Hi, we need our first hospital delivery robots out on real wards. Nurses and porters spend hours walking blood samples and medicines between wards, lab and pharmacy. I want a self-driving courier that takes over those trips: staff load it and send it off, and only someone with a badge can open it at the other end. Plan on 25 a year. We'll learn from the first few and change things, so don't lock us in.

It carries 15 kg and at least 50 litres. Think of three sample boxes, each 260 wide, 200 deep and 120 mm high, that can be taken out in any order. It stays locked when the power fails, and if a one-litre infusion bag bursts inside, nothing may reach the electrics. It drives at 1.2 m/s, takes 10 mm door sills and 1 in 12 ramps fully loaded, runs three hours between charges and charges itself. It rides ordinary lifts and has to turn round inside a car 1,100 mm wide. We can't touch the lift controls, so it has to work the normal push buttons, which sit 1,000 to 1,100 mm above the floor and need 5 N. Keep it within 700 mm wide, 650 deep, 1,350 high and 65 kg empty. It shares corridors with patients, so detecting people and stopping has to reach PL d under ISO 13849-1. If it dies in a corridor, one nurse must be able to wheel it away. It's indoors only, and gets wiped with disinfectant every day.

We're a small robot assembly shop: two fitters with hand tools. We can't wait months for production moulds.

The designer's answer:

**1. What a loaded trip asks**

I estimate 55 kg empty, but work the loads at 59 kg to leave room for additions, so 74 kg laden.
- A 1 in 12 ramp pulls back with 74 × 9.81 / 12 = 60 N.
- A square 10 mm sill, taken from rest, needs about 188 N.
- Buttons need 5 N at 1,000 to 1,100 mm.
- Turning in the lift limits the corners. They are 116 mm lobes centred 198 and 173 mm from the middle, so the robot sweeps 2 × (263 + 116) = 758 mm.

**2. A tower, loaded from behind**

A low cart would put samples at knee height and still need a mast for the buttons. I stack instead: battery lowest, electronics above it, and the load space from 525 mm up. A front door would compete with cameras and button arm for the same face, so the door, screen and badge reader face the user at the rear.

**3. Six wheels that all stay on the floor**

Two drive wheels in the middle let it turn on the spot; four castors steady the tower. On a rigid frame with solid tyres, a shallow dip leaves the drive wheels hanging. Sprung drive wheels let the tower pitch, and the payload would go mostly to the castors.

So each drive wheel shares a rocker with the castor ahead of it. The frame rests on two pivots, 180 mm high, and the rear castors. The drive wheels' joint load then grows with the payload, from 252 to 307 N. Rubber rings end the swing at 4° and 6°. Rockers and yokes are milled 6061; each pivot is a 12 mm shoulder screw held on both sides.

**4. Hub motors instead of motor, belt and axle**

A bought 170 mm hub motor brings bearings, encoder and brake in one unit.
- Ramp: 60 N × 0.085 m / 2 = 2.6 Nm a wheel, against 5 Nm rated.
- Sill: 188 × 0.085 / 2 = 8 Nm, against 12 Nm peak.
- Brakes: two of 3.5 Nm would hold 7 / 0.085 = 82 N, enough to park against 60 N. But if the power fails on the way down, they would slow the laden robot at only (82 - 60) / 74 = 0.3 m/s². With 5 Nm each they hold 10 / 0.085 = 118 N and slow it at (118 - 60) / 74 = 0.8 m/s².

A handle at the rear opens both brakes by cable, without power.

**5. One swinging arm for the buttons**

A vertical slide or a two-joint arm would keep the finger level but adds a second drive. One joint, 1,103 mm high and 412 mm from the tip, reaches the whole band; the robot itself aims sideways and creeps forward to press. The price is a finger that points 18° down at 1,000 mm.

The arm weighs about 0.4 kg, centred some 240 mm out: 0.9 Nm. A 12 N press at 1,000 mm adds 12 × 0.103 = 1.2 Nm. The servo is rated 2.1 Nm and stalls at 10.6, enough for a press of a second. A sprung plunger with a switch limits the press to 8 to 12 N. The printed arm has a stainless tube bonded in, because someone will catch it sideways. Folded, it lies flush in the skin.

**6. Plates and posts, not a welded frame**

A weldment needs a jig and machining after welding, and resists changes. I use an 8 mm floor plate, three 5 mm decks and eight posts of 30 × 30 profile, all screwed. A sideways push at 1,100 mm tips the laden robot at 728 × 0.21 / 1.1 = 139 N. Taking 150 N over four 515 mm posts gives 19 Nm each, or 8 MPa at a section modulus of 2,500 mm³. The slots also take nuts for walls and panels wherever needed.

**7. A load space that locks and holds a spill**

It measures 367 × 320 × 513 mm, 60 litres, with two lift-out shelves. The doorway between the jambs is 300 mm wide. The floor is a formed tub, sealed to both sides and the front wall. It holds about 2.5 litres level and 1.6 on the ramp. A box standing flat in it would displace 260 × 200 × 31 mm = 1.6 litres and leave about 0.9, too little for a burst bag. So a perforated grid, folded from 2 mm aluminium, stands on the tub's floor and carries the lowest box 3 mm above the rim. It is 292 mm wide and lifts out through the doorway.

The spring throws the bolt, a motor draws it, and a release cord ends behind the service panel. Friction pads hold the door where it is left.

**8. Stopping before the patient**

At 1.2 m/s the robot needs 0.18 m to react (0.15 s) and 1.2² / (2 × 1.2) = 0.60 m to brake, so it demands 0.95 m of free way. A laser scanner would need an open slot round the base, where wheels and frame block its view. Thirteen ultrasonic sensors on two safety units watch instead. A safe speed monitor and a safety relay tie speed to free way, without the computer. Nearer than 0.2 m the robot creeps, and a pressure-sensitive edge round the base stops it.

**9. A skin that can change next month**

At 25 sets, moulds are out. The panels are PA12, sintered from powder, filled and painted: 3.5 mm walls with edges turned in to 16 mm, split so that they fit the printer. Lugs, sensor seats and pegs come with the print. Only window and tub are vacuum formed, over simple tools. The top cap is flat ABS, cut to outline and bent hot over a drum.

**10. Power and cables**

The 25.6 V, 20 Ah battery stores 512 Wh. At roughly 110 W, some 80 for electronics and 30 for driving, that is 4.6 hours. Cables rise on both sides between liner and skin, outside the wet space. Motor leads have a loop for the rockers' swing.

**Making**
- Plates, liners, shelves, grid, brackets: laser, folded where needed; threads and dowel holes in a jig.
- Rockers, yokes, arm mount: milled from 6061, since bearings and pivots need true bores.
- Spacers and bars: turned; posts: sawn and tapped.
- Bought: hub motors, castors, servo, lock, battery, sensors, safety units, screen.

**Assembly**
1. Dowels, safety edge and rear castors on the floor plate; each drive built in its yoke with its front castor, then set on its dowels.
2. Spacers, battery shoe, cover plate with lower posts.
3. Electronics, harness, battery.
4. Lower panels and skirts.
5. Cabinet built aside with lock and door, then bolted on; tub, front wall, lower side shells, grid, shelves, top deck.
6. Upper shells, arm, cap, window, service panel; calibrate.

**Service**
- Battery: unscrew service panel and charging strip from the rear, open the strap, slide it out level.
- Lock: comes out into the load space.
- Side shells and window surround: only after cutting the window's seal and tape. I accept that for a smooth front.

**Check against the brief**
- 15 kg, 50 litres, three boxes: met; 367 × 320 × 479 mm = 56 litres above the grid. The lowest level is 129 mm high, enough for a 120 mm box, and the others at least 163 mm.
- Badge, locked without power: met.
- One-litre spill: met by volume at rest and at steady speed, missed in a full start uphill or a full stop downhill. The grid keeps the lowest box out of the tub, and its own two lips displace only 2 × 292 × 2 × 31 mm = 0.04 litre, which leaves over 1.5 litres even on the ramp. But starting uphill or stopping downhill at 1.2 m/s² tilts the liquid by 1 / 12 + 1.2 / 9.81 = 0.21, and the tub then holds only 31² × 343 / (2 × 0.21) mm³ = 0.8 litre; at 0.5 m/s² it holds 1.2, and at 0.6 m/s² 1.1. The seals are to be tested, and so are splashes that run down the door, behind the tub.
- 1.2 m/s: met on the level, 810°/s on a 170 mm wheel.
- 10 mm sills: forwards to be tested, and only on a dry floor (grip 0.54). Backwards missed, under 3 mm; the robot turns and leaves the lift forwards. Larger castors have to be worked out, for wet floors and for backing over sills.
- 1 in 12 ramp: torque and holding met. If the power fails on the way down, the 5 Nm brakes alone slow even 65 + 15 = 80 kg at (2 × 5 / 0.085 - 80 × 9.81 / 12) / 80 = 0.65 m/s²; whether the empty robot skids under them is to be tested. A stop going down asks 1.2 + 9.81 / 12 = 2.0 m/s², close to the 2.2 that lifts the rear castors, and a grip of about 0.6: to be tested. Down ramps it must therefore keep to 0.6 m/s, creep at 0.08 instead of 0.1 m/s and brake at 0.6 m/s², which asks 1.4; it then needs 0.6 × 0.15 + 0.6² / (2 × 0.6) = 0.39 m of the 0.95 m free, and a creep ends in 0.08 × 0.04 + 0.08² / (2 × 0.6) = 0.0085 m, within the safety edge's 10 mm. How the speed monitor learns of the slope has to be worked out; until then a sure stop on the way down is missed. Starts uphill must keep to 0.5 m/s² for the spill's sake; at 1.2 m/s² the front castors may lift too.
- Three hours: to be tested, 4.6 estimated. Self-charging on two rear contacts: to be tested with the dock, which has yet to be designed.
- Turning in the lift: met, 758 mm.
- Buttons: height and force met, the tip rises to 1,230 mm; the sloping press is to be tested.
- Size: met, 628 × 578 × about 1,200 mm. Mass: 55 kg estimated, to be weighed.
- PL d: the sensor units and speed monitor are rated for it; safety edge, relay and the motor driver's quick stop still have to be shown, so the whole chain is to be assessed. If the quick stop fails, the brakes close only 1.2 s later, and the laden robot runs 0.18 + 1.2 × 1.2 + 1.2² / (2 × 1.6) = 2.1 m: missed. The driver needs a stop rated PL d, or the relay must drop the contactors sooner.
- Wheeled away when dead: the brakes open without power, but there is no push handle, so steering it by the tower is to be tested; if that fails, a handle must be added.
- Disinfectant on paint, ABS, acrylic, polycarbonate and the load space's bare aluminium: to be tested.
- 25 a year, hand tools, no production moulds: met.

A weak spot I can't accept: a forward push at 1,100 mm lifts the rear castors of the empty, braked robot at 138 × 0.295 / 0.92 = 44 N, and a harder one may tip it over. Within 650 mm of depth and 65 kg the front castors and the pivots must move forward, with ballast low down at the rear if that falls short; how far, and what it costs in drive grip and in braking on the ramp, has to be worked out and push-tested. With all 650 - 578 = 72 mm added at the front, the turning circle grows to 2 × (315 + 116) = 862 mm.

Another stays open: the arm has no brake, so without power, or when a safety stop cuts the servo, it may sink onto someone. Whether the gearbox holds its 0.9 Nm has to be measured; if not, the joint needs a brake or a balancing spring.

**Not yet in the model that follows**
- Longer stance, larger castors, slower descent, gentler starts uphill, a stop that survives a failed driver, charging dock: each holds up release.

design.py (build123d, millimetres) builds the pieces and their assembly, and ends with product, the parts list, where each made piece names the folder of its shop programs. Its other words: bodies: what moves as one, the first standing still; joins: how the copies of a body hold; joints: a tree, each at 0 in the pose drawn; stops: copies that meet at the end of a range; rolls: how it runs on the floor; cables: drawn only; order: each copy with the way it comes from, and how far; show: about six seconds of the product at work; along: threaded on before the wire is fixed; bends: pressed aside as the other moves; carries: the load of its use; yearly: how many are made in a year; spec: the ratings, loads, sizes and flows of such a product; drives: what moves each axis; tools: tool points with their payload. Part 1 of 4:

FILE: design.py
"""Hospital courier: a tower with a load space on two hub wheels and four castors, joined by rockers, with an arm for lift buttons."""
import math
from functools import cache

from build123d import *


UP, DOWN, RIGHT, LEFT, BACK, FORE = (0, 0, 1), (0, 0, -1), (1, 0, 0), (-1, 0, 0), (0, 1, 0), (0, -1, 0)
ON, UNDER = (Align.CENTER, Align.CENTER, Align.MIN), (Align.CENTER, Align.CENTER, Align.MAX)
SIDES = (-1, 1)
CORNERS = {(1, 1): 0, (-1, 1): 90, (-1, -1): 180, (1, -1): 270}
CLEAR = {2.5: 2.9, 3: 3.4, 4: 4.5, 5: 5.5, 6: 6.6, 8: 9}
FAR = 400

# Skin. Base rows: z, half width, half depth, radius of the ends, radius of the sides, centre and radius of the lobes
BASE_ROWS = [
    (70, 285, 259, 2400, 2400, 198, 173, 103),
    (110, 283, 255, 1900, 1900, 200, 168, 101),
    (150, 281, 251, 1400, 1500, 203, 160, 96),
    (190, 279, 248, 1060, 1250, 206, 151, 87),
    (230, 276, 245, 840, 1080, 208, 145, 73),
    (270, 273, 242, 680, 990, 208, 142, 53),
    (310, 271, 240, 580, 940, 208, 142, 29),
    (350, 269, 238, 520, 920, 208, 142, 10),
    (390, 268, 236, 485, 900, 208, 142, 0),
    (430, 267, 235, 465, 890, 208, 142, 0),
    (470, 266, 234, 455, 885, 208, 142, 0),
    (510, 265, 234, 450, 880, 208, 142, 0),
    (550, 265, 234, 450, 880, 208, 142, 0),
]
# Tower rows: z, half width, depth of the front, its radius, radius of the sides ahead of and behind the middle
TOWER_ROWS = [
    (450, 266, 234, 460, 885, 885),
    (550, 265, 234, 450, 880, 880),
    (650, 263, 233, 460, 890, 830),
    (750, 262, 235, 480, 950, 805),
    (850, 262, 241, 515, 1150, 780),
    (950, 262, 248, 570, 1400, 755),
    (1050, 262, 255, 660, 1650, 730),
    (1150, 262, 263, 830, 1900, 710),
    (1250, 262, 271, 1080, 2200, 690),
]
REAR_DEPTH, REAR_R = 234, 450
CORNER_FULLNESS, LOBE_BLEND = 30, 8
STATIONS = (0, 8, 15, 20, 24, 28, 32, 36, 40, 44, 48, 52, 56, 60, 65, 71, 80)
WALL, RIB, SEAM, LUG_W, LUG_T = 3.5, 16, 1, 16, 6
RIM_R, RIM_Y, RIM_Z = 1300, -240, 1174
LIGHT_H, LIGHT_W, CAP_T, CAP_INSET = 12, 10, 6, 2

# Seams
FOOT_Z, LOW_SEAM, MAIN_SEAM, BOND_SEAM = 78, 195, 477, 822
HEEL_Z = 122  # bonded joint under the paint, as is that between the low strips and their lobe covers
END_SEAM, FRONT_SEAM, LOBE_SEAM, COVER_R, WHEEL_COVER_Y = 158, 224, 266, 36, 88
SEAM_DEPTH = 0.8  # of the groove that marks the bonded seam round the tower
PEG_D, PEG_H, PEG_INSET, PEG_ANGLE, HEEL_PEGS = 5, 5, 10, 12, (26, 36)
LOBE_PEG_Z, SIDE_PEG_Z, DOOR_PEG_AT = (148, 178), (600, 760), (90, 202)
HATCH_Y, HATCH_Z, HATCH_W, HATCH_H, HATCH_R = 11, 1060, 72, 82, 12
HATCH_SEAT_X, HATCH_LEDGE, MAGNET_D, MAGNET_H = 253, 10, 6, 3

# Window and tongues
WINDOW_Z, WINDOW_HALF, WINDOW_R = (532, 1088), (192, 204), 32
LOWER_TONGUE, UPPER_TONGUE, TONGUE_END, TONGUE_DEPTH = (646, 767), (855, 975), 94, 28
SPINE_X, SPINE_DEPTH = (198, 211), 24  # rib behind the narrow frame beside the arm
PANE_T, PANE_GAP, GLUE_LINE, LEDGE = 4, 1.5, 0.2, 8
TAPE_W, TAPE_T = 6, 2  # foam glazing tape, which takes up what the printed shells and the formed pane differ by
SEAL_SINK = 0.5  # of the sealed joint round the pane

# Sensors: height of the middle, width, height, corner radius, y of the face, depth
TOP_CAMERA = (1148, 164, 32, 10, -259, 36)
LOW_CAMERA = (137, 94, 33, 12, -251, 36)
DEPTH_SENSOR = (425, 48, 44, 11, -234, 26)
BEZEL_W, BEZEL_Z, BEZEL_R, BEZEL_T = 176, 1123, 16, 5.5
SONAR_Z, SONAR_X, SONAR_SIDE_Y, SONAR_FACE_D, SONAR_D, SONAR_L, SONAR_RIM = 105, 94, 108, 22, 18, 16, 2
SONAR_END_Y, SONAR_SIDE_X = (255, 252), 282
SLANT_AT, SLANT_ANGLE, SCOOP_D, SCOOP_L = (129, 243), 40, (25, 50), 62

# Floor plate, safety edge, bumper strip, skirts
FLOOR_Z, FLOOR_T, LIP_X, LIP_Y, LIP_R, LIP_BLEND, LIP_ROUND = 66, 8, 298, 269, 116, 70, 3
EDGE_W, EDGE_LEAD_X, EDGE_NOTCH = 14, -35, (6, 44)  # the white lip is the safety edge, whose lead lies in a notch of the plate
FLOOR_TOP, LOBE_AT = FLOOR_Z + FLOOR_T, BASE_ROWS[0][5:7]
STRIP_T, STRIP_EDGES = FOOT_Z - FLOOR_TOP, (10, 40)  # set back, so that the safety edge has 10 of free travel
SLEEVE = (8, 4.3)  # in the strip, so that the shell screws clamp on metal
SKIRT_AT, SKIRT_R, SKIRT_Z, SKIRT_ROUND, SKIRT_TAPER = (203, 177), 101, 14, 14, 2
SKIRT_GAP, SKIRT_LUG_R, SKIRT_LUG_ANGLES, SKIRT_LUG_T = 84, 85, (10, 170, 205, 335), 5
CORNER_BOSSES, LOBE_BOSS, STRIP_BOSS, WHEEL_COVER_BOSS = ((272, 125), (280, 210)), (167, 257), (66, 238), (267, 55)

# Castors
CASTOR_AT, CASTOR_D, CASTOR_W, CASTOR_H, TRAIL = (210, 190), 75, 50, 100, 25
CASTOR_PLATE, CASTOR_HOLES, REAR_WELL, FRONT_WELL, FRONT_WELL_Y = 60, 46, 120, 126, (-200, -184)
OUTRIGGER_HALF, OUTRIGGER_PITCH = 33, 40
BRACKET_T, BRACKET_LEG, BRACKET_FOOT, BRACKET_HALF, BRACKET_NOSE = 4, 64, 92, 30, 36
BRACKET_HOLES = [p for v in (-19, 19) for p in ((-82, v), (v, -82))]

# Drive and suspension. Each drive wheel shares a rocker with the castor ahead of it. The frame rests on the two pivots and the rear castors,
# so all six wheels keep the floor without springs, and the drive wheels take their share of the payload.
# Front castors, drive wheels and rear castors carry 191, 252 and 138 N empty, and 241, 307 and 180 N with 15 kg. The high pivot turns braking force into a moment against the dive:
# the rear castors stay down to 2.5 m/s2 empty and 2.2 laden, where a stop down a ramp of 1 in 12 asks 2.0. Laden, a square sill of 10 takes 188 N from rest, which is 8 Nm a wheel and a grip of 0.54.
# Sills and ramps are taken forward; in a lift the robot turns on the spot.
WHEEL_D, WHEEL_W, TRACK, AXLE_D, AXLE_FLATS = 170, 50, 420, 16, 14
AXLE_Z = WHEEL_D / 2
ROCKER_X, ROCKER_Y, ROCKER_Z, DROOP, BUMP = 163, -80, 180, 4, 6  # the pivot, and the swing in degrees: the drive wheel follows a dip of 9 and a ridge of 13
ROCKER_W, BEAM_H, UPRIGHT_W, UPRIGHT_TOP, ROCKER_FILLET = 28, 20, (52, 28), 16, 12
SADDLE_L, CLAMP_GAP, CAP_H, CLAMP_Y, AXLE_GROOVE_W, AXLE_GROOVE_R = 48, 0.5, 10, 16, AXLE_D + 0.2, 4.2
FIT_D, FIT_PLAY, FIT_HEAD, FIT_THREAD = 12, 0.03, (18, 9, 6), (10, 16)  # shoulder screws ISO 7379 with an f9 shoulder: head and key, thread and its length
ROCKER_SCREW_L, ROCKER_BUSH, ROCKER_BORE, ROCKER_PLAY = 45, (14.04, 11, 20, 1), 14, 0.2  # bush: outside, length, flange, its thickness
BUFFER_SCREW_L, BUFFER_R, BUFFER_SLOT_W, RING_D, RING_T = 20, 60, 22, 20, 8  # rubber rings under the pivot end the swing both ways
YOKE_T, YOKE_LEG, YOKE_CHEEK, YOKE_CHEEK_Z, YOKE_END, YOKE_FILLET, YOKE_CHAMFER = 20, 22, 11, 166, 24, 6.5, 0.5
YOKE_FOOT_X, YOKE_DOWEL_PITCH, YOKE_DOWEL_DEPTH, PIN_SLIP = -11, 36, 12, 6.1  # the slip holes take up the scatter of the dowels' pitch
WHEEL_ROOM, LEAD_ROOM = (8, 24), (108, 84)  # in the floor plate: round the wheel; inner end and width of the notch for the motor's cables
NIPPLE_Y, NIPPLE_D, NIPPLE_L = 36, 8, 22  # the brake's release cable leaves the stator inward, away from the wheel
LEAD_CLIP = (6, 11, 19)  # bore, height of its middle, foot
BEAM_Z, SADDLE_Z = CASTOR_H + BRACKET_T, AXLE_Z - AXLE_FLATS / 2 + CLAMP_GAP
YOKE_GAP = ROCKER_W + 2 * ROCKER_BUSH[3] + ROCKER_PLAY
YOKE_X = (-YOKE_GAP / 2 - YOKE_LEG, YOKE_GAP / 2 + YOKE_CHEEK)
FIT_SEAT_X = YOKE_X[1] - ROCKER_SCREW_L

# Frame
COVER_Z, LOAD_Z, TOP_Z, DECK_T = 240, 520, 1040, 5
COVER_TOP, LOAD_TOP, TOP_TOP = COVER_Z + DECK_T, LOAD_Z + DECK_T, TOP_Z + DECK_T
DECK_HALF, DECK_RADII, DECK_CORNER = (243, 214), (430, 760), 50
DECK_NOSE = (120, 182)
SPACER_D, SPACER_AT, THREAD_DEPTH = 16, ((160, 135), (85, 192)), 16
POST, POST_SLOT, POST_CORE, POST_THREAD = 30, 8.2, 6.8, 20  # 30 x 30 profile, slot 8
LOWER_POST_AT, UPPER_POST_X, UPPER_POST_Y = (112, 165), 200, (-128, 105)
COVER_LUGS, PANEL_LUG, TOP_LUGS = ((222, 95), (188, 156)), (40, 198), (228, 80)
SIDE_BOSS_Y, SIDE_BOSS_Z, STRIP_SCREW_Z, BOSS_D = 50, 575, 165, 16  # the side shells are screwed from the load space, the charging strip from the rear
FRONT_LUG, FRONT_LUG_Z, HEADER_LUG, SILL_LUG = (77, -170), 1100, (90, 168), (80, 192)
BATTERY, MAT_T, STRAP_W, STRAP_T, STRAP_Y = (122.4, 244.4, 140), STRIP_T, 25, 1.5, 95  # the battery slides out level over the bumper strip
SHOE_T, SHOE_PLAY, SHOE_LEG, SHOE_HALF, SHOE_WING_Z, SHOE_SCREW = 2, 0.5, 25, 45, (110, 190), (30, -138)
GROMMET_HOLE, GROMMET_BORE, GROMMET_RING, MOTOR_LEAD_D, CLIP_Z = 32, 26, 7.5, 7, (560, 980)
MOTOR_WAYS, REAR_WAYS, FRONT_WAY = ((-118, 0), (118, 0)), ((-78, 160), (78, 160)), (-35, -170)  # grommets in the cover plate
RISER_GROMMETS = ((-212, -15), (212, -15))

# Load space
LINER_T, LINER_X, LINER_Y, LINER_NOTCH, JAMB_X = 1.5, UPPER_POST_X - POST / 2, 171, (125, 30, 32), 150  # the notches at foot and head of the jamb pass the door's tails
LINER_SCREW_Z, SHELF_Z, RUNNER, RUNNER_SCREW_Y = (590, 1015), (690, 855), (10, 12, 270), 70
SHELF_HALF, SHELF_T, SHELF_LIP, SHELF_Y = (181, 154), 1.5, 20, 12
TUB_H, TUB_T, TUB_BACK, TUB_RIM, TUB_SILL, TUB_DRAFT, TUB_RADII = 33, 2, 168, 12, 42, 5, (20, 8, 6)  # holds 2.5 litres; radii of corners, floor and rim
GRID_HALF, GRID_Y, GRID_H, GRID_T, GRID_HOLE = (146, 110), -2.4, 32, 2, 12  # passes the doorway; its top lies 3 over the tub's rim
FRONT_WALL_T = 2
REVEAL_X, REVEAL_ANGLE, REVEAL_Z, REVEAL_SCREW_PITCH = (129, 170, 216), 40, (527, 1081), 300
SILL_Y, SILL_H = (-198, -180.5), 22
RACK_D, RACK_Y, RACK_X = 12, -168, (-65, 0, 65)
RACK_PILOT_D, PILOT_L, RACK_SEAT = 8, 4.5, 8.3

# Door and lock
DOOR_HALF, DOOR_Z, DOOR_BACK, DOOR_PLATE_T, DOOR_GAP = 190, (526.5, 1038.5), 179.5, 3, 2.5
PIVOT, KNUCKLE_R, DOOR_SWING, PIN_D, PIN_L, PIN_SEAT = (176, 188.5), 8.5, 105, 6, 16, 5.97
HINGE_BEVEL_R, HINGE_BEVEL_ANGLE = 11, -38  # from the pivot to the bevel on the shells' edge, which faces the open door's skin
DOOR_LIFT, DOOR_SHIM = 0.7, (12, 6.1, 1)  # the shim on the upper pin is chosen to leave that play
LEAF_T, LEAF_HOLES, STOP_R, STOP_ANGLE, TAIL_W, TAIL_H = 5, ((-41, -22), (-16, -47)), 28, 280, 16, 22
STOP_PEG_L, STOP_PEG_OUT, STOP_SLOT_W, OVERTRAVEL = 24, 5.5, 7.2, 3
DOOR_BUSH = (8, 11, 12, 1)  # outside, length, flange, its thickness
DOOR_PLATE_X, DOOR_PLATE_Z, DOOR_SCREW_X, DOOR_SCREW_Z = (-163, 163), (548, 1017), 135, (575, 790, 840, 990)
PAD, PAD_R, PAD_BORE = (8, 8), 16, 8.4  # a friction pad on each leaf holds the door where it is left, with 0.26 Nm
PAD_SPRING_D, PAD_SPRING_WIRE, PAD_SPRING_COILS, PAD_SPRING_FREE, PAD_SPRING_L = 7.5, 1, 4.5, 17, 12  # 8.2 N/mm, 41 N as fitted
LOCK_Y, LOCK_Z, LOCK_SIZE, LOCK_PITCH, BOLT, BOLT_BEVEL, BOLT_OUT, BOLT_THROW = 148, 935, (26, 28, 84), 60, (8, 12), 6, 14, 10
LOCK_OPENING, LOCK_PLATE_Y, LOCK_PLATE_H, LOCK_PLATE_T, LOCK_PLATE_PITCH = (30, 104), (95, 167), 114, 2, 70  # the lock comes out into the load space
STRIKE_X, STRIKE_Y, STRIKE_W, STRIKE_T, STRIKE_HOLE, RAMP_L, RAMP_ANGLE = (-174, -137), 136, 40, 2, (11, 17), 16, 30
STRIKE_SCREWS, JAMB_SLOT = (-146, 12), (-179, -163)
GASKET, GASKET_X, GRIP_AT, GRIP = (8, 8), 157, (-115, 920), (34, 100, 16)  # the shut door squeezes the foam to 5.5

# Button arm
ARM_X, ARM_Z, FINGER_X, FINGER_Z, ARM_T, ARM_GAP, ARM_FLOOR_GAP, ARM_RADII = (214, 236), (734, 758), (0, 17), 702, 11.5, 2, 1.5, (26, 48, 26)
TIP_D, TIP_H = 13, 11
PLUNGER_D, PLUNGER_L, STEM_D, STROKE = 8, 28, 5, 5
CORE_D, CORE_WALL, CORE_BEND, CORE_COVER, CORE_TOP, LEAD_OUT_Z = 8, 2, 36, 1.6, 1084, 1092  # a hard-drawn steel tube stiffens the arm up to the hub and carries the finger's lead, which is potted in both its mouths
CORE_X, CORE_Z = sum(ARM_X) / 2, sum(ARM_Z) / 2
CORE_STATIONS = [(CORE_X, CORE_TOP, 7), (CORE_X, 940, 7.5), (CORE_X, 830, 7.5), (CORE_X, CORE_Z, 5.5), (150, CORE_Z, 6.5), (88, CORE_Z, 6.5), (26, CORE_Z, 6.5)]  # x, z, depth under the skin
SHOULDER, ARM_TOP_Z, ARM_TOP_R, HUB_R, ARM_SWING = (-203, 1103), 1131, 35, 15, 105  # the tip rises to 1230
GUSSET_Y, GUSSET_Z = SHOULDER[0] + HUB_R, 890  # the gusset drops plumb from the hub on both sides of the tube, and runs out in the leaning arm: 60 N across the tip makes 12 MPa in the nylon and 225 in the tube
ARM_TRIM = ((-153, 766), (-210, ARM_TOP_Z))  # y and z of the flat that blunts the outer edge of the arm's back
SHAFT_D, SQUARE, SQUARE_X, SQUARE_PLAY, CROSS_X, CROSS_SCREW = 11.8, 9, (213, 235), 0.2, 225, (16, 9.4, 0.8)  # the flanged cross screw draws the square's rear flat tight in the arm
HORN_D, HORN_PCD, HORN_T, HORN_BOSS, SHAFT_PILOT, SHAFT_GAP = 26, 20, 2, (7.98, 2), (7.98, 3), 0.5
COUPLING_T, COUPLING_BORE, JAW_W, JAW_L, JAW_SCREW_Z = 5, 8, 9, 11, 11
MOUNT_X, MOUNT_HEAD_R, MOUNT_FOOT_Y, MOUNT_BORE, KEY_WAY_D, BEARING = (154, 206), 17, (-116, -100, -58), 28, 8, (12, 24, 6)
MOUNT_LIP, MOUNT_LIP_D, MOUNT_FOOT_T, MOUNT_SCREW_Y, SERVO_SCREW_SINK, COLLAR = 2, 21, 11, (-84, -68), 26, (15, 18)
MOUNT_DOWEL_PITCH, MOUNT_DOWEL_L = 38, 24  # two dowels aim the arm; they stand 8 proud, to be drawn when the drive comes out
SERVO, SERVO_NOSE, SERVO_HOLES = (44, 58.5, 33.5), 13.75, [(y, z) for y in (21, 40) for z in (-12, 12)]

# In the cap: x, y
SCREEN_AT, SCREEN, STOP_AT, READER_AT, READER_D, SPEAKER_AT = (0, 115), (172, 104), (165, 15), (-165, 15), 50, (0, -40)
CAP_FEET, CAP_FOOT_D, PANEL_HOLE = ((130, -60), (135, 135)), (18, 36), 22.3
FOOT_BORE, FOOT_FLOOR, PLUG_D, PLUG_BARB, PLUG_ROOM = 9, 7, 13, 0.5, (20, 8)  # the cap's screws are driven from above, down its hollow feet, which snap-in plugs close
RESET_AT, ANTENNA_AT = (165, 80), (55, -115)
LIGHT_RAIL, LIGHT_RAIL_T, LIGHT_RAIL_GAP = (14, 22), 10, 12  # insets of the rail on which the LED strip faces the diffuser

# At the rear
SERVICE_SCREW_Z, FAN_AT, FAN, FAN_PITCH, FAN_SEAT_Y, SWITCH_AT, SWITCH_SEAT_Y = (290, 480), (-45, 420), (80, 25), 71.5, 214, (65, 420), 222
RELEASE_AT = (65, 478)
CONTACT, CONTACT_Z, CONTACT_PITCH, CONTACT_SEAT_Y = (120, 14, 12), (135, 165), 80, 246
TERMINAL_WINDOW, TERMINAL_T, TERMINAL_REACH, TERMINAL_H = (26, 10), 0.8, 9, 10

# Units on the cover plate: middles, case, fixing holes about the middle
UNITS = {
    "Computer": ([(-80, -78)], (110, 110, 72), [(x, y) for x in (-62, 62) for y in (-40, 40)]),
    "Motor driver": ([(78, -75)], (122, 97, 31), [(x, y) for x in (-68, 68) for y in (-30, 30)]),
    "Safety relay": ([(205, 20)], (67, 50, 90), [(0, -32), (0, 32)]),
    "Speed monitor": ([(196, -48)], (45, 44, 90), [(-30, 0), (30, 0)]),
    "Contactor": ([(85, 52), (168, 92)], (46, 44, 52), [(-30, 0), (30, 0)]),
    "Precharge resistor": ([(156, 0)], (28, 28, 15), [(0, -21), (0, 21)]),
    "Fuse holder": ([(85, 112)], (56, 26, 26), [(-35, 0), (35, 0)]),
    "Board fuse": ([(50, 2)], (56, 26, 26), [(-35, 0), (35, 0)]),
    "Converter 24 V": ([(-48, 4)], (46, 40, 22), [(-30, 0), (30, 0)]),
    "Converter 12 V": ([(-203, -42)], (52, 56, 32), [(0, -35), (0, 35)]),
    "Converter 5 V": ([(-203, 42)], (46, 46, 26), [(0, -30), (0, 30)]),
    "Inertial unit": ([(40, -160)], (36, 36, 14), [(-25, 0), (25, 0)]),
}
EAR_T, EAR_W, SOCKET_H = 3, 14, 6
HUB_Y, HUB_Z, HUB, HUB_HOLES = 170, (FLOOR_TOP, COVER_TOP), (90, 32, 30), [(-52, 0), (52, 0)]  # the rear hub stands on the cover plate, out of the battery's way
BOARD_AT, BOARD, BOARD_T, BOARD_HOLES, BOARD_LIFT = (-60, 82), (160, 100), 1.6, [(x, y) for x in (-75, 0, 75) for y in (-45, 45)], 10
# Where the plugs stand on the controller board
PLUGS = {"supply": (58, 42), "safety": (36, 42), "rear sonar": (16, 42), "fan": (-14, 42), "5 V": (-34, 42), "12 V": (-57, 42),
         "light": (58, -42), "lock": (38, -42), "front sonar": (16, -42), "computer": (-20, -42), "arm": (-50, -42)}

# How the large panels lie in the printer, so that they fit and take little room: turns about x, y, z
NESTING = {"Corner shell": (0, 0, 65), "Mirrored corner shell": (0, 0, -65), "Left side": (0, 0, -44), "Tongue side": (0, 0, -78), "Right side": (0, 0, -24), "Upper left side": (0, 0, -36), "Upper right side": (0, 0, 36),
           "Surround": (-6, 6, -46), "Header": (0, 90, 0), "Lower door": (0, 90, 0), "Upper door": (0, 90, 0), "Arm": (-21, 17, -31)}


def both(x, y):
    return [(s * x, y) for s in SIDES]


def four(x, y):
    return [(i * x, j * y) for i, j in CORNERS]


def polar(r, angle, about=(0, 0)):
    return about[0] + r * math.cos(math.radians(angle)), about[1] + r * math.sin(math.radians(angle))


def facing(point, way):
    return Location(Plane(point, z_dir=way))


def level(points, z, way=UP):
    return [facing((x, y, z), way) for x, y in points]


def block(x, y, z):
    return Solid.make_box(abs(x[1] - x[0]), abs(y[1] - y[0]), abs(z[1] - z[0]), Plane((min(x), min(y), min(z))))


def rod(d, start, way, length):
    return Solid.make_cylinder(d / 2, length, Plane(start, z_dir=way))


REAR_CASTORS = [Location((i * CASTOR_AT[0], CASTOR_AT[1], 0), (0, 0, turn)) for (i, j), turn in CORNERS.items() if j > 0]
SKIRTS = [Location((i * SKIRT_AT[0], j * SKIRT_AT[1], 0), (0, 0, 90 - 90 * j)) for i, j in CORNERS]
CASTOR_BOLTS = [(x + u, y + v) for x, y in four(*CASTOR_AT) for u, v in four(CASTOR_HOLES / 2, CASTOR_HOLES / 2)]
BRACKET_SCREWS = [tuple((at * Pos(*p)).position)[:2] for at in REAR_CASTORS for p in BRACKET_HOLES]
OUTRIGGER_SCREW_Y = [s * OUTRIGGER_PITCH / 2 - CASTOR_AT[1] for s in SIDES]
SKIRT_SCREWS = [tuple((at * Pos(*polar(SKIRT_LUG_R, a))).position)[:2] for at in SKIRTS for a in SKIRT_LUG_ANGLES]
YOKE_DOWEL_X = [YOKE_FOOT_X + s * YOKE_DOWEL_PITCH / 2 for s in SIDES]
YOKE_HEADS, YOKE_FEET = both(ROCKER_X, ROCKER_Y), both(ROCKER_X + YOKE_FOOT_X, ROCKER_Y)
YOKE_DOWELS = [(i * (ROCKER_X + x), ROCKER_Y) for i in SIDES for x in YOKE_DOWEL_X]
SPACERS = both(*SPACER_AT[0]) + four(*SPACER_AT[1])
SHELL_BOSSES = [p for at in (*CORNER_BOSSES, WHEEL_COVER_BOSS) for p in four(*at)] + [p for x, y in (LOBE_BOSS, STRIP_BOSS) for p in both(x, -y)]
REAR_SPACERS = both(*SPACER_AT[1])
COVER_LUG_SCREWS = [p for at in COVER_LUGS for p in four(*at)] + both(PANEL_LUG[0], -PANEL_LUG[1])
LOWER_POSTS = four(*LOWER_POST_AT)
UPPER_POSTS = [p for y in UPPER_POST_Y for p in both(UPPER_POST_X, y)]
UNIT_SCREWS = [(x + u, y + v) for middles, _, holes in UNITS.values() for x, y in middles for u, v in holes]
BOARD_SCREWS = [(BOARD_AT[0] + u, BOARD_AT[1] + v) for u, v in BOARD_HOLES]
RACK_BARS = [(x, RACK_Y) for x in RACK_X]
LEAF_SCREWS = [(PIVOT[0] + u, PIVOT[1] + v) for u, v in LEAF_HOLES]
SILL_SCREWS = both(SILL_LUG[0], -SILL_LUG[1])
CAP_SCREWS = [p for at in CAP_FEET for p in both(*at)]
MOUNT_SCREWS = [(sum(MOUNT_X) / 2, y) for y in MOUNT_SCREW_Y]
MOUNT_DOWELS = [(x + s * MOUNT_DOWEL_PITCH / 2, y) for s, (x, y) in zip(SIDES, MOUNT_SCREWS)]
STRIKE_FIXINGS = [(STRIKE_SCREWS[0], LOCK_Z + s * STRIKE_SCREWS[1]) for s in SIDES]
DOOR_SCREWS = [(x, z) for z in DOOR_SCREW_Z for x in (-DOOR_SCREW_X, DOOR_SCREW_X)] + STRIKE_FIXINGS
DOOR_SEATS = [(x, DOOR_BACK + STRIKE_T * ((x, z) in STRIKE_FIXINGS), z) for x, z in DOOR_SCREWS]
LOCK_FACE, LOCK_PLATE_SCREWS = LINER_T - LINER_X, [(UPPER_POST_Y[1], LOCK_Z + s * LOCK_PLATE_PITCH / 2) for s in SIDES]
FAN_SCREWS = [(FAN_AT[0] + u, FAN_AT[1] + v) for u, v in four(FAN_PITCH / 2, FAN_PITCH / 2)]
CONTACT_SCREWS = [(x, z) for z in CONTACT_Z for x in (-CONTACT_PITCH / 2, CONTACT_PITCH / 2)]
REVEAL_MID = sum(REVEAL_Z) / 2
FRONT_FACE = UPPER_POST_Y[0] - POST / 2
STOP_PEG, PAD_AT = polar(STOP_R, STOP_ANGLE, PIVOT), polar(PAD_R, STOP_ANGLE, PIVOT)
LEAF_FACES = (LOAD_TOP + LEAF_T, TOP_Z - LEAF_T)
KNUCKLE_Z = (LEAF_FACES[0] + DOOR_BUSH[3], LEAF_FACES[1] - DOOR_BUSH[3] - DOOR_SHIM[2] - DOOR_LIFT)
FRONT_HUB_SCREWS, REAR_HUB_SCREWS = ([(u, j * HUB_Y + v) for u, v in HUB_HOLES] for j in SIDES)
LINER_Z = (LOAD_TOP + 0.5, TOP_Z - 0.5)
JAMB_Z = (LOAD_TOP + LINER_NOTCH[1], TOP_Z - LINER_NOTCH[2])
RUNNER_SCREWS = [(SHELF_Y + s * RUNNER_SCREW_Y, z - RUNNER[1] / 2) for z in SHELF_Z for s in SIDES]
HORN_HOLES = [polar(HORN_PCD / 2, 45 + 90 * k) for k in range(4)]
HORN_X = MOUNT_X[0] + HORN_T
SHAFT_X, JAW_SCREW_X = HORN_X + HORN_BOSS[1] + SHAFT_GAP, HORN_X + JAW_SCREW_Z
BEARING_X = [MOUNT_X[1] - MOUNT_LIP - BEARING[2] - k * (COLLAR[1] + BEARING[2]) for k in (1, 0)]
BEARING_SEAT, JOURNAL_D = BEARING[1] + 0.02, BEARING[0] + 0.01  # two bearings 6901 on m5 journals, held in an H7 seat by retaining compound


# ---------------------------------------------------------------- The skin


def reach(c, s, x, y, r):
    """How far the ray (c, s) from the robot's axis runs to the far side of a circle."""
    along = c * x + s * y
    square = r * r - x * x - y * y + along * along
    return along + math.sqrt(square) if square > 0 else 0


def girth(angle, width, depth, end_r, side_r, *lobe):
    """Radius of a section: bowed ends and sides that meet in full corners, blended into a lobe."""
    c, s = abs(math.cos(math.radians(angle))), abs(math.sin(math.radians(angle)))
    r = (reach(c, s, 0, depth - end_r, end_r) ** -CORNER_FULLNESS + reach(c, s, width - side_r, 0, side_r) ** -CORNER_FULLNESS) ** (-1 / CORNER_FULLNESS)
    return r + LOBE_BLEND * math.log1p(math.exp((reach(c, s, *lobe) - r) / LOBE_BLEND)) if lobe else r


def on_skin(angle, z, inset=0.0, rows=TOWER_ROWS):
    """The point of the skin in that direction, moved inward square to the section."""
    k = min(int((z - rows[0][0]) // (rows[1][0] - rows[0][0])), len(rows) - 2)
    share = (z - rows[k][0]) / (rows[1][0] - rows[0][0])
    row = [a + (b - a) * share for a, b in zip(rows[k], rows[k + 1])][1:]
    if rows is TOWER_ROWS:
        row = (row[0], REAR_DEPTH, REAR_R, row[4]) if math.sin(math.radians(angle)) > 0 else row[:4]
    before, here, after = (Vector(*polar(girth(angle + step, *row), angle + step), z) for step in (-1, 0, 1))
    return here + Vector(UP).cross(after - before).normalized() * inset


def on_front(x, z, inset=0.0):
    """The point of the front at that x and z."""
    left, right = -150, -30
    while True:
        point = on_skin((left + right) / 2, z, inset, BASE_ROWS if z < MAIN_SEAM else TOWER_ROWS)
        if right - left < 1e-6:
            return Vector(x, point.Y, z)
        left, right = ((left + right) / 2, right) if point.X < x else (left, (left + right) / 2)


HALF_TURN = (*STATIONS, 90, *(180 - a for a in STATIONS[::-1]))


def skin(rows, inset):
    sections = []
    for z, *_ in rows:
        halves = []
        for start, way in ((0, 1), (180, -1)):
            points = [on_skin(start + a, z, inset, rows) for a in HALF_TURN]
            speed = math.radians(abs(points[0].X))
            halves.append(Edge.make_spline(points, [Vector(0, way * speed), Vector(0, -way * speed)], parameters=list(HALF_TURN), scale=False))
        sections.append(Wire(halves))
    return Solid.make_loft(sections)


@cache
def base(inset=0.0):
    return skin(BASE_ROWS, inset)


@cache
def tower(inset=0.0):
    return skin(TOWER_ROWS, inset)


def under_rim(lift=0.0):
    """All that lies under the arc of the rim."""
    return rod(2 * (RIM_R + lift), (-FAR, RIM_Y, RIM_Z - RIM_R), RIGHT, 2 * FAR).rotate(Axis((0, RIM_Y, RIM_Z - RIM_R), RIGHT), 180)


def rim_angle(y, lift=0.0):
    return math.asin((y - RIM_Y) / (RIM_R + lift))


def on_cap(x, y, lift=LIGHT_H + CAP_T):
    """A place on the cap, with z square to it."""
    return Pos(x, RIM_Y, RIM_Z - RIM_R) * Rot(-math.degrees(rim_angle(y, LIGHT_H + CAP_T)), 0, 0) * Pos(0, 0, RIM_R + lift)


def rim_outline(inset, lift):
    """The skin's outline at that height over the rim, as x and the angle along the arc."""
    points = []
    for angle in (*HALF_TURN[:-1], *(180 + a for a in HALF_TURN[:-1])):
        p = on_skin(angle, RIM_Z, inset)
        p = on_skin(angle, RIM_Z - RIM_R + (RIM_R + lift) * math.cos(rim_angle(p.Y, lift)), inset)
        points.append((p.X, rim_angle(p.Y, lift)))
    return points


def rim_spline(points):
    """A smooth closed curve through that outline, in four quarters."""
    angles, count = [*HALF_TURN[:-1], *(180 + a for a in HALF_TURN)], len(points)
    points = [Vector(p) for p in points]
    slope = lambda k: (points[(k + 1) % count] - points[k - 1]) / (2 * min(abs(angles[k] - a) for a in angles if a != angles[k]))
    quarters = [range(k * count // 4, (k + 1) * count // 4 + 1) for k in range(4)]
    return Wire([Edge.make_spline([points[k % count] for k in ks], [slope(ks[0]), slope(ks[-1])], parameters=[angles[k] for k in ks], scale=False) for ks in quarters])


def rim_wedge(inset, lift):
    """That outline, cut square to the arc, as a sheet that is cut flat and then bent has it."""
    return Solid.make_loft([rim_spline([Vector(x, RIM_Y + (z - RIM_Z + RIM_R) * math.tan(a), z) for x, a in rim_outline(inset, lift)]) for z in (TOP_Z, RIM_Z + 40)], ruled=True)


def through_front(sketch, y=(-FAR, -100)):
    """A sketch in x and z, drawn through the robot between two values of y."""
    return Solid.extrude(Plane.XZ.offset(-y[1]) * sketch.faces()[0], (0, y[0] - y[1], 0))


def rounded_window(x, z, w, h, r, y):
    with BuildSketch() as outline:
        with Locations((x, z)):
            RectangleRounded(w, h, r)
    return through_front(outline.sketch, y)


def side_window(y, z, w, h, r, x):
    return rounded_window(y, z, w, h, r, (-x[1], -x[0])).rotate(Axis.Z, 90)


@cache
def window_outline(grow=0.0):
    half = lambda z: WINDOW_HALF[0] + (WINDOW_HALF[1] - WINDOW_HALF[0]) * (z - WINDOW_Z[0]) / (WINDOW_Z[1] - WINDOW_Z[0])
    side = lambda s, foot, tongue, head: [(s * half(foot), foot), (s * half(tongue[0]), tongue[0]), (-s * TONGUE_END, tongue[0]), (-s * TONGUE_END, tongue[1]), (s * half(tongue[1]), tongue[1]), (s * half(head), head)]
    with BuildSketch() as outline:
        Polygon(*side(1, WINDOW_Z[0], LOWER_TONGUE, WINDOW_Z[1]), *side(-1, WINDOW_Z[1], UPPER_TONGUE[::-1], WINDOW_Z[0]), align=None)
        fillet(outline.vertices(), WINDOW_R)
        if grow:
            offset(amount=grow)
    return outline.sketch


@cache
def arm_outline(grow=0.0):
    top = SHOULDER[1] - grow + 10 * (grow > ARM_GAP)
    bends = [(ARM_X[0] - grow, ARM_Z[1] + grow), (ARM_X[1] + grow, ARM_Z[0] - grow), (FINGER_X[1] + grow, ARM_Z[0] - grow)]
    with BuildSketch() as outline:
        Polygon((ARM_X[0] - grow, top), bends[0], (FINGER_X[0] - grow, ARM_Z[1] + grow), (FINGER_X[0] - grow, FINGER_Z - grow), (FINGER_X[1] + grow, FINGER_Z - grow), bends[2], bends[1], (ARM_X[1] + grow, top), align=None)
        for at, radius, way in zip(bends, ARM_RADII, (-1, 1, -1)):
            fillet(outline.vertices().sort_by_distance(at)[0], radius + way * grow)
        if grow:
            with Locations((sum(FINGER_X) / 2, FINGER_Z - TIP_H / 2)):
                SlotCenterToCenter(TIP_H / 2, TIP_D + 2 * grow - 1, rotation=90)
    return outline.sketch


def lug(at, z, height=LUG_T, way=None):
    """A tab from the wall inward to a screw."""
    way = Vector(way or at).normalized()
    with BuildPart() as tab:
        with BuildSketch(Plane((*at, z), x_dir=way)):
            SlotCenterPoint((60, 0), (0, 0), LUG_W)
        extrude(amount=height)
    return tab.part


def panel(body, region, thick=(), inside=()):
    """The skin within region(0): a wall with a rib all round and wherever thick lies, and with the lugs and housings of inside."""
    room = region(WALL).cut(*thick) if thick else region(WALL)
    with BuildPart() as shell:
        add(region(0))
        add(body(), mode=Mode.INTERSECT)
        add(body(RIB), mode=Mode.SUBTRACT)
        add(Compound(room.solids()) & body(WALL), mode=Mode.SUBTRACT)
        for feature in inside:
            add(feature & body(WALL / 2))
    return shell.part


def insert_holes(points, z, way=UP):
    return [rod(5, (*p, z), way, 10) for p in points]


def screw_holes(points, z, d=4):
    return [rod(CLEAR[d], (*p, z - 1), UP, LUG_T + 2) for p in points]


def peg(at, way, hole=False):
    """A peg that locates the panel that is bonded on there, or its hole."""
    return rod(PEG_D + 0.6 * hole, Vector(at) - Vector(way) * 2, way, PEG_H + 2 + hole)


def pegs(z, angles, hole=False):
    return [peg(on_skin(a, z, PEG_INSET, BASE_ROWS if z < MAIN_SEAM else TOWER_ROWS), UP, hole) for a in angles]


def lobe_pegs(i, j, hole=False):
    return [peg((i * END_SEAM, -j * on_front(END_SEAM, z, PEG_INSET).Y, z), (-i, 0, 0), hole) for z in LOBE_PEG_Z]


def side_pegs(hole=False):
    return [peg(on_skin(0, z, PEG_INSET), FORE, hole) for z in SIDE_PEG_Z]


def camera_housing(camera):
    z, w, h, r, y, depth = camera
    return rounded_window(0, z, w + 8, h + 8, r + 4, (-FAR, y + depth + 3))


def camera_screws(camera):
    z, w, h, r, y, depth = camera
    return [(s * (w / 2 - 9), y + depth + 3, z) for s in SIDES]


def camera_pocket(camera):
    """The seat, two screw holes and the way for the plug."""
    z, w, h, r, y, depth = camera
    return [rounded_window(0, z, w + 1, h + 1, r + 0.5, (-FAR, y + depth)), rod(16, (0, y, z), BACK, depth + 4), *(rod(CLEAR[3], p, FORE, 4) for p in camera_screws(camera))]


def slanted(i, j):
    return Plane((i * SLANT_AT[0], j * SLANT_AT[1], SONAR_Z), z_dir=(i * math.sin(math.radians(SLANT_ANGLE)), j * math.cos(math.radians(SLANT_ANGLE)), 0))


def end_sonars(j, xs):
    return [Plane((x, j * SONAR_END_Y[x != 0], SONAR_Z), z_dir=(0, j, 0)) for x in xs]


def side_sonar(i, j):
    return Plane((i * SONAR_SIDE_X, j * SONAR_SIDE_Y, SONAR_Z), z_dir=(i, 0, 0))


FRONT_SONARS, REAR_SONARS = end_sonars(-1, (-SONAR_X, 0, SONAR_X)), end_sonars(1, (-SONAR_X, SONAR_X))


def sonar_boss(at):
    return rod(SONAR_FACE_D + 4, at.origin - at.z_dir * 10, at.z_dir, 30)


def sonar_seat(at, out=20):
    return [rod(SONAR_D + GLUE_LINE, at.origin, -at.z_dir, SONAR_L + 2), rod(SONAR_FACE_D + 1, at.origin - at.z_dir * SONAR_RIM, at.z_dir, out)]


def scoop(at, wall=0.0):
    return Solid.make_cone(SCOOP_D[0] / 2 + wall, SCOOP_D[1] / 2 + wall, SCOOP_L + 3 * wall, at.offset(-3 * wall))


def nested(name, shape):
    with BuildPart() as lying:
        add(shape, rotation=NESTING.get(name, (0, 0, 0)))
    return lying.part


def upright(name):
    return Rot(*NESTING.get(name, (0, 0, 0))).inverse()


def mirrored(shape):
    with BuildPart() as other:
        add(shape)
        mirror(about=Plane.YZ, mode=Mode.REPLACE)
    return other.part


# ---------------------------------------------------------------- Shells of the base


def wheel_arch(grow):
    return side_window(0, 0, 2 * (WHEEL_COVER_Y + grow), 2 * (LOW_SEAM + grow), COVER_R + grow, (200, FAR))


def lobe_arch(grow):
    return rounded_window(0, 0, 2 * (LOBE_SEAM + grow), 2 * (LOW_SEAM + grow), COVER_R + grow, (160, FAR))


def corner_region(low, high):
    return lambda g: block((END_SEAM + SEAM / 2 + g, FAR), (SEAM / 2 + g, FAR), (low + g, high - g)).cut(wheel_arch(SEAM / 2 + g), lobe_arch(SEAM / 2 + g))


@cache
def make_corner_heel():  # the foot of the corner shell, printed apart
    sonar = side_sonar(1, 1)
    with BuildPart() as heel:
        add(panel(base, corner_region(FOOT_Z, HEEL_Z), inside=[Compound([*(lug(p, FOOT_Z, 12, RIGHT) for p in CORNER_BOSSES), sonar_boss(sonar)])]))
        add(pegs(HEEL_Z, HEEL_PEGS))
        add(insert_holes(CORNER_BOSSES, FOOT_Z) + sonar_seat(sonar), mode=Mode.SUBTRACT)
    return heel.part


def make_mirrored_corner_heel():
    return mirrored(make_corner_heel())


@cache
def corner_shell():
    with BuildPart() as shell:
        add(panel(base, corner_region(HEEL_Z, MAIN_SEAM - SEAM / 2), inside=[Compound([lug(p, COVER_TOP) for p in COVER_LUGS])]))
        add(screw_holes(COVER_LUGS, COVER_TOP) + pegs(HEEL_Z, HEEL_PEGS, hole=True), mode=Mode.SUBTRACT)
    return shell.part


def make_corner_shell():
    return nested("Corner shell", corner_shell())


def make_mirrored_corner_shell():
    return nested("Mirrored corner shell", mirrored(corner_shell()))


@cache
def make_lobe_cover():
    bounds = lambda g: block((END_SEAM + g, FAR), (0, FAR), (FOOT_Z + g, FAR))
    with BuildPart() as cover:
        add(panel(base, lambda g: lobe_arch(-SEAM / 2 - g) & bounds(g), inside=[lug(LOBE_BOSS, FOOT_Z, 12, BACK), scoop(slanted(1, 1), WALL) & bounds(0)]))
        add(lobe_pegs(1, 1))
        add([scoop(slanted(1, 1)), *insert_holes([LOBE_BOSS], FOOT_Z)], mode=Mode.SUBTRACT)
    return cover.part


def make_mirrored_lobe_cover():
    return mirrored(make_lobe_cover())


def low_strip(j, sonars, housing, bosses, cuts):
    """The strip across one end, between the lobe covers."""
    region = lambda g: block((-END_SEAM + g, END_SEAM - g), (j * 160, j * FAR), (FOOT_Z + g, LOW_SEAM - SEAM / 2 - g))
    slants = [slanted(i, j) for i in SIDES]
    with BuildPart() as strip:
        add(panel(base, region, inside=[housing.fuse(*bosses, *map(sonar_boss, sonars), *(scoop(at, WALL) & region(0) for at in slants))]))
        add([scoop(at) for at in slants], mode=Mode.SUBTRACT)
        add([*(s for at in sonars for s in sonar_seat(at)), *(s for at in slants for s in sonar_seat(at, 3)), *(hole for i in SIDES for hole in lobe_pegs(i, j, hole=True)), *cuts], mode=Mode.SUBTRACT)
    return strip.part


def make_sensor_strip():
    feet = both(STRIP_BOSS[0], -STRIP_BOSS[1])
    return low_strip(-1, FRONT_SONARS, camera_housing(LOW_CAMERA), [lug(p, FOOT_Z, 12, FORE) for p in feet], camera_pocket(LOW_CAMERA) + insert_holes(feet, FOOT_Z))


STRIP_SEATS = [(x, y + SPACER_D / 2 + LUG_T, STRIP_SCREW_Z) for x, y in REAR_SPACERS]


def make_charging_strip():
    pad = rounded_window(0, sum(CONTACT_Z) / 2, CONTACT[0] + 14, CONTACT_Z[1] - CONTACT_Z[0] + CONTACT[1] + 12, 8, (CONTACT_SEAT_Y - 4, FAR))
    seats = [rounded_window(0, z, CONTACT[0] + 1, CONTACT[1] + 1, CONTACT[1] / 2, (CONTACT_SEAT_Y, FAR)) for z in CONTACT_Z]
    windows = [rounded_window(0, z, *TERMINAL_WINDOW, 3, (CONTACT_SEAT_Y - 5, CONTACT_SEAT_Y + 1)) for z in CONTACT_Z]
    saddles = [rod(BOSS_D, (x, y + SPACER_D / 4, STRIP_SCREW_Z), BACK, 70) - rod(SPACER_D, (x, y, FLOOR_TOP), UP, COVER_Z) for x, y in REAR_SPACERS]
    screw_ways = [rod(d, p, way, length) for p in STRIP_SEATS for d, way, length in ((CLEAR[5], FORE, 12), (11, BACK, 60))]
    return low_strip(1, REAR_SONARS, pad, saddles, seats + windows + screw_ways + [rod(CLEAR[4], (x, CONTACT_SEAT_Y + 1, z), FORE, 6) for x, z in CONTACT_SCREWS])


def make_wheel_cover():
    bosses = [(WHEEL_COVER_BOSS[0], s * WHEEL_COVER_BOSS[1]) for s in SIDES]
    with BuildPart() as cover:
        add(panel(base, lambda g: wheel_arch(-SEAM / 2 - g) & block((0, FAR), (-FAR, FAR), (FOOT_Z + g, FAR)), inside=[Compound([lug(p, FOOT_Z, 12, RIGHT) for p in bosses])]))
        add(insert_holes(bosses, FOOT_Z), mode=Mode.SUBTRACT)
    return cover.part


def end_region(j, top):
    return lambda g: block((-END_SEAM + SEAM / 2 + g, END_SEAM - SEAM / 2 - g), (j * 100, j * FAR), (LOW_SEAM + SEAM / 2 + g, top - g))


def make_front_panel():
    """Its top rises behind the window's foot, as the ledge that the pane is taped to."""
    feet = both(PANEL_LUG[0], -PANEL_LUG[1])
    features = [camera_housing(DEPTH_SENSOR), *(lug(p, COVER_TOP, way=FORE) for p in feet), *(lug(p, LOAD_Z - 12, 12, FORE) for p in SILL_SCREWS)]
    with BuildPart() as shell:
        add(glazed(panel(base, end_region(-1, WINDOW_Z[0] + LEDGE + 2), thick=[window_frame()], inside=[Compound(features)])))
        add(camera_pocket(DEPTH_SENSOR) + screw_holes(feet, COVER_TOP) + insert_holes(SILL_SCREWS, LOAD_Z, DOWN), mode=Mode.SUBTRACT)
    return shell.part


SERVICE_SEAT = LOWER_POST_AT[1] + POST / 2
SERVICE_SCREWS = [(x, z) for z in SERVICE_SCREW_Z for x in (-LOWER_POST_AT[0], LOWER_POST_AT[0])]


def make_service_panel():
    features = [*(rod(18, (x, SERVICE_SEAT, z), BACK, 60) for x, z in SERVICE_SCREWS), rounded_window(*FAN_AT, FAN[0] + 4, FAN[0] + 4, 6, (FAN_SEAT_Y, FAR))]
    features += [rod(52, (x, SWITCH_SEAT_Y - 4, z), BACK, 30) for x, z in (SWITCH_AT, RELEASE_AT)]
    vents = [rounded_window(FAN_AT[0], FAN_AT[1] + 8 * k, 2 * math.sqrt(35**2 - (8 * k) ** 2), 4.5, 2, (200, FAR)) for k in range(-3, 4)]
    vents += [rounded_window(x, SERVICE_SCREW_Z[0] + 8 * k, 70, 4.5, 2, (200, FAR)) for x in (-45, 45) for k in range(4)]
    with BuildPart() as shell:
        add(panel(base, end_region(1, LOAD_TOP - SEAM / 2), inside=[Compound(features)]))
        add(rod(FAN[0] - 4, (FAN_AT[0], FAN_SEAT_Y, FAN_AT[1]), BACK, 8), mode=Mode.SUBTRACT)
        add(vents, mode=Mode.SUBTRACT)
        add([rod(5, (x, FAN_SEAT_Y, z), BACK, 9) for x, z in FAN_SCREWS], mode=Mode.SUBTRACT)
        add([rod(d, (x, SERVICE_SEAT + y, z), BACK, 60) for x, z in SERVICE_SCREWS for d, y in ((CLEAR[5], 0), (11, 4))], mode=Mode.SUBTRACT)
        add([rod(d, (x, SWITCH_SEAT_Y - y, z), BACK, 30) for x, z in (SWITCH_AT, RELEASE_AT) for d, y in ((PANEL_HOLE, 5), (44, 0))], mode=Mode.SUBTRACT)
    return shell.part

def make_skirt():
    inward = SKIRT_R - SKIRT_TAPER
    with BuildPart() as skirt:
        with BuildSketch(Plane.XZ) as section:
            Polygon((0, SKIRT_Z), (inward, SKIRT_Z), (SKIRT_R, FLOOR_Z), (0, FLOOR_Z), align=None)
            fillet(section.vertices().sort_by_distance((inward, SKIRT_Z, 0))[0], SKIRT_ROUND)
            Polygon((0, SKIRT_Z), (inward - 7, SKIRT_Z), (inward - 7, SKIRT_Z + 5), (inward - WALL, SKIRT_Z + SKIRT_ROUND), (SKIRT_R - WALL, FLOOR_Z), (0, FLOOR_Z), align=None, mode=Mode.SUBTRACT)
        revolve(axis=Axis.Z)
        with Locations((0, -SKIRT_R, 0)):
            Box(SKIRT_GAP, SKIRT_R, FAR, mode=Mode.SUBTRACT)  # room for the drive wheel
        with BuildSketch(Plane.XY.offset(FLOOR_Z)):
            for angle in SKIRT_LUG_ANGLES:
                with Locations(Rot(0, 0, angle) * Pos(SKIRT_LUG_R, 0)):
                    Circle(7)
                    Rectangle(SKIRT_R - SKIRT_LUG_R - 2, 14, align=(Align.MIN, Align.CENTER))
                    Circle(CLEAR[4] / 2, mode=Mode.SUBTRACT)
        extrude(amount=-SKIRT_LUG_T)
    return skirt.part


# ---------------------------------------------------------------- Shells of the tower


def side_region(i, z, front_x, y=(-FAR, FAR)):
    """One side, between two heights: from front_x round to the door's jamb."""
    def region(g):
        heights = (z[0] + g, z[1] - g)
        parts = [block((i * (front_x + g), i * FAR), (y[0], min(y[1] - g, 0)), heights)] if y[0] < 0 else []
        if y[1] > 0:
            parts.append(block((i * (DOOR_HALF + g), i * FAR), (max(y[0] + g, 0), y[1]), heights))
        if y[1] > 0 and z[0] < LOAD_TOP:
            parts.append(block((i * (END_SEAM + SEAM / 2 + g), i * FAR), (100, FAR), (heights[0], LOAD_TOP - SEAM / 2 - g)))
        whole = parts[0].fuse(*parts[1:]).clean() if parts[1:] else parts[0]
        return whole & under_rim(-g) if z[1] > TOP_Z else whole
    return region


def window_frame():
    return through_front(window_outline(PANE_GAP + WALL))


def glazed(shape):
    """Cuts the window's opening and the rebate that the pane is bonded in."""
    with BuildPart() as framed:
        add(shape)
        add(through_front(window_outline(-LEDGE)), mode=Mode.SUBTRACT)
        add(rebate(), mode=Mode.SUBTRACT)
    return framed.part


@cache
def rebate():
    return through_front(window_outline(PANE_GAP)) - tower(PANE_T + TAPE_T)


def arm_channel():
    return through_front(arm_outline(ARM_GAP + 6), (-FAR, -125))


@cache
def arm_groove():
    return through_front(arm_outline(ARM_GAP)) - tower(ARM_T + ARM_FLOOR_GAP)


def gusset_room(wall=0.0):
    """The deeper part of the groove, which takes the arm's gusset."""
    gap = ARM_GAP + wall
    return block((ARM_X[0] - gap, ARM_X[1] + gap), (-FAR, GUSSET_Y + ARM_FLOOR_GAP + wall), (GUSSET_Z, SHOULDER[1] - ARM_TOP_R * bool(wall)))


def shoulder_room():
    left, right = ARM_X[0] - ARM_GAP, ARM_X[1] + ARM_GAP
    return [rod(2 * (ARM_TOP_R + ARM_GAP), (left, *SHOULDER), RIGHT, right - left) + block((left, right), (-FAR, SHOULDER[0]), (SHOULDER[1], ARM_TOP_Z + ARM_GAP)), rod(2 * MOUNT_HEAD_R + 3, (MOUNT_X[0] - 2, *SHOULDER), RIGHT, ARM_X[0] - MOUNT_X[0] + 5)]


MID_Z, HIGH_Z = (MAIN_SEAM + SEAM / 2, BOND_SEAM), (BOND_SEAM, RIM_Z + 20)
RIGHT_PEGS, LEFT_PEGS = ([middle + s * PEG_ANGLE for s in SIDES] for middle in (0, 180))


def side_bosses(i, js=SIDES):
    """Webbed bosses that reach from the wall to the liner, and the holes for their inserts."""
    ends = [(i * LINER_X, j * SIDE_BOSS_Y, SIDE_BOSS_Z) for j in js]
    bosses = [rod(BOSS_D, (x, y, z), (i, 0, 0), 90) + block((x + i * 25, x + i * 90), (y - WALL / 2, y + WALL / 2), (z - 20, z + 20)) for x, y, z in ends]
    return Compound(bosses), [rod(5, p, (i, 0, 0), 10) for p in ends]


@cache
def seam_groove():
    return block((-FAR, FAR), (-FAR, FAR), (BOND_SEAM - 1, BOND_SEAM + SEAM)) - tower(SEAM_DEPTH)


def make_left_side():
    bosses, holes = side_bosses(-1)
    with BuildPart() as shell:
        add(glazed(panel(tower, side_region(-1, MID_Z, END_SEAM + SEAM / 2), thick=[window_frame()], inside=[bosses])))
        add(pegs(BOND_SEAM, LEFT_PEGS))
        add(holes, mode=Mode.SUBTRACT)
    return nested("Left side", shell.part)


def make_tongue_side():
    """The front half of the right side, with the lower tongue."""
    bosses, holes = side_bosses(1, [-1])
    side = side_region(1, MID_Z, END_SEAM + SEAM / 2, (-FAR, 0))
    tongue = lambda g: block((-TONGUE_END - 12 + g, END_SEAM + 10), (-FAR, -100), (LOWER_TONGUE[0] - 12 + g, LOWER_TONGUE[1] + 12 - g))
    deep_rim = (window_frame() & block((-TONGUE_END - 12, TONGUE_END), (-FAR, -100), (LOWER_TONGUE[0] - 12, LOWER_TONGUE[1] + 12))) - tower(TONGUE_DEPTH)
    with BuildPart() as shell:
        add(panel(tower, lambda g: side(g).fuse(tongue(g)).clean(), thick=[window_frame(), arm_channel()], inside=[bosses]))
        add(deep_rim & tower(RIB - 2))
        add(glazed(shell.part), mode=Mode.REPLACE)
        add(arm_groove(), mode=Mode.SUBTRACT)
        add(pegs(BOND_SEAM, RIGHT_PEGS[:1]))
        add(holes + side_pegs(hole=True), mode=Mode.SUBTRACT)
    return nested("Tongue side", shell.part)


def hinge_bevel():
    """Room beside the hinge for the door at full swing."""
    return Pos(*PIVOT) * Rot(0, 0, HINGE_BEVEL_ANGLE) * block((0, HINGE_BEVEL_R), (0, 2 * HINGE_BEVEL_R), (LOAD_TOP - SEAM / 2, TOP_Z + SEAM / 2))


def make_right_side():
    bosses, holes = side_bosses(1, [1])
    with BuildPart() as shell:
        add(panel(tower, side_region(1, MID_Z, 0, (0, FAR)), inside=[bosses]))
        add(hinge_bevel(), mode=Mode.SUBTRACT)
        add(pegs(BOND_SEAM, RIGHT_PEGS[1:]) + side_pegs())
        add(holes, mode=Mode.SUBTRACT)
    return nested("Right side", shell.part)


def hatch_opening(grow, x):
    return side_window(HATCH_Y, HATCH_Z, HATCH_W + 2 * grow, HATCH_H + 2 * grow, max(HATCH_R + grow, 3), x)


HATCH_MAGNETS = [(-HATCH_SEAT_X, HATCH_Y, HATCH_Z + s * (HATCH_H - HATCH_LEDGE - 1) / 2) for s in SIDES]
LEFT_TOP_LUGS, RIGHT_TOP_LUGS = ([(i * TOP_LUGS[0], j * TOP_LUGS[1]) for j in SIDES] for i in SIDES)


def make_upper_left_side():
    features = [hatch_opening(WALL, (-FAR, -HATCH_SEAT_X + 5)), *(lug(p, TOP_TOP, way=LEFT) for p in LEFT_TOP_LUGS)]
    with BuildPart() as shell:
        add(panel(tower, side_region(-1, HIGH_Z, FRONT_SEAM + SEAM / 2), inside=[Compound(features)]))
        add([hatch_opening(SEAM / 2, (-FAR, -HATCH_SEAT_X)), hatch_opening(-HATCH_LEDGE - 1, (-FAR, -200))], mode=Mode.SUBTRACT)
        add([rod(MAGNET_D + 0.2, p, RIGHT, MAGNET_H) for p in HATCH_MAGNETS], mode=Mode.SUBTRACT)
        add(screw_holes(LEFT_TOP_LUGS, TOP_TOP) + pegs(BOND_SEAM, LEFT_PEGS, hole=True), mode=Mode.SUBTRACT)
        add(seam_groove(), mode=Mode.SUBTRACT)
    return nested("Upper left side", shell.part)


def make_side_hatch():
    with BuildPart() as hatch:
        add(hatch_opening(-SEAM / 2, (-FAR, -HATCH_SEAT_X)))
        add(tower(), mode=Mode.INTERSECT)
        add([rod(MAGNET_D + 0.2, p, LEFT, MAGNET_H) for p in HATCH_MAGNETS], mode=Mode.SUBTRACT)
    return hatch.part


def make_upper_right_side():
    region = side_region(1, HIGH_Z, FRONT_SEAM + SEAM / 2)
    with BuildPart() as shell:
        add(panel(tower, region, thick=[arm_channel()], inside=[Compound([lug(p, TOP_TOP, way=RIGHT) for p in RIGHT_TOP_LUGS]), gusset_room(WALL) & region(0)]))
        add(arm_groove(), mode=Mode.SUBTRACT)
        add(gusset_room(), mode=Mode.SUBTRACT)
        add(shoulder_room()[0], mode=Mode.SUBTRACT)
        add(hinge_bevel(), mode=Mode.SUBTRACT)
        add(screw_holes(RIGHT_TOP_LUGS, TOP_TOP) + pegs(BOND_SEAM, RIGHT_PEGS, hole=True), mode=Mode.SUBTRACT)
        add(seam_groove(), mode=Mode.SUBTRACT)
    return nested("Upper right side", shell.part)


def bezel_outline(grow, y=(-FAR, -100)):
    return rounded_window(0, RIM_Z, BEZEL_W + 2 * grow, 2 * (RIM_Z - BEZEL_Z + grow), BEZEL_R + grow, y)
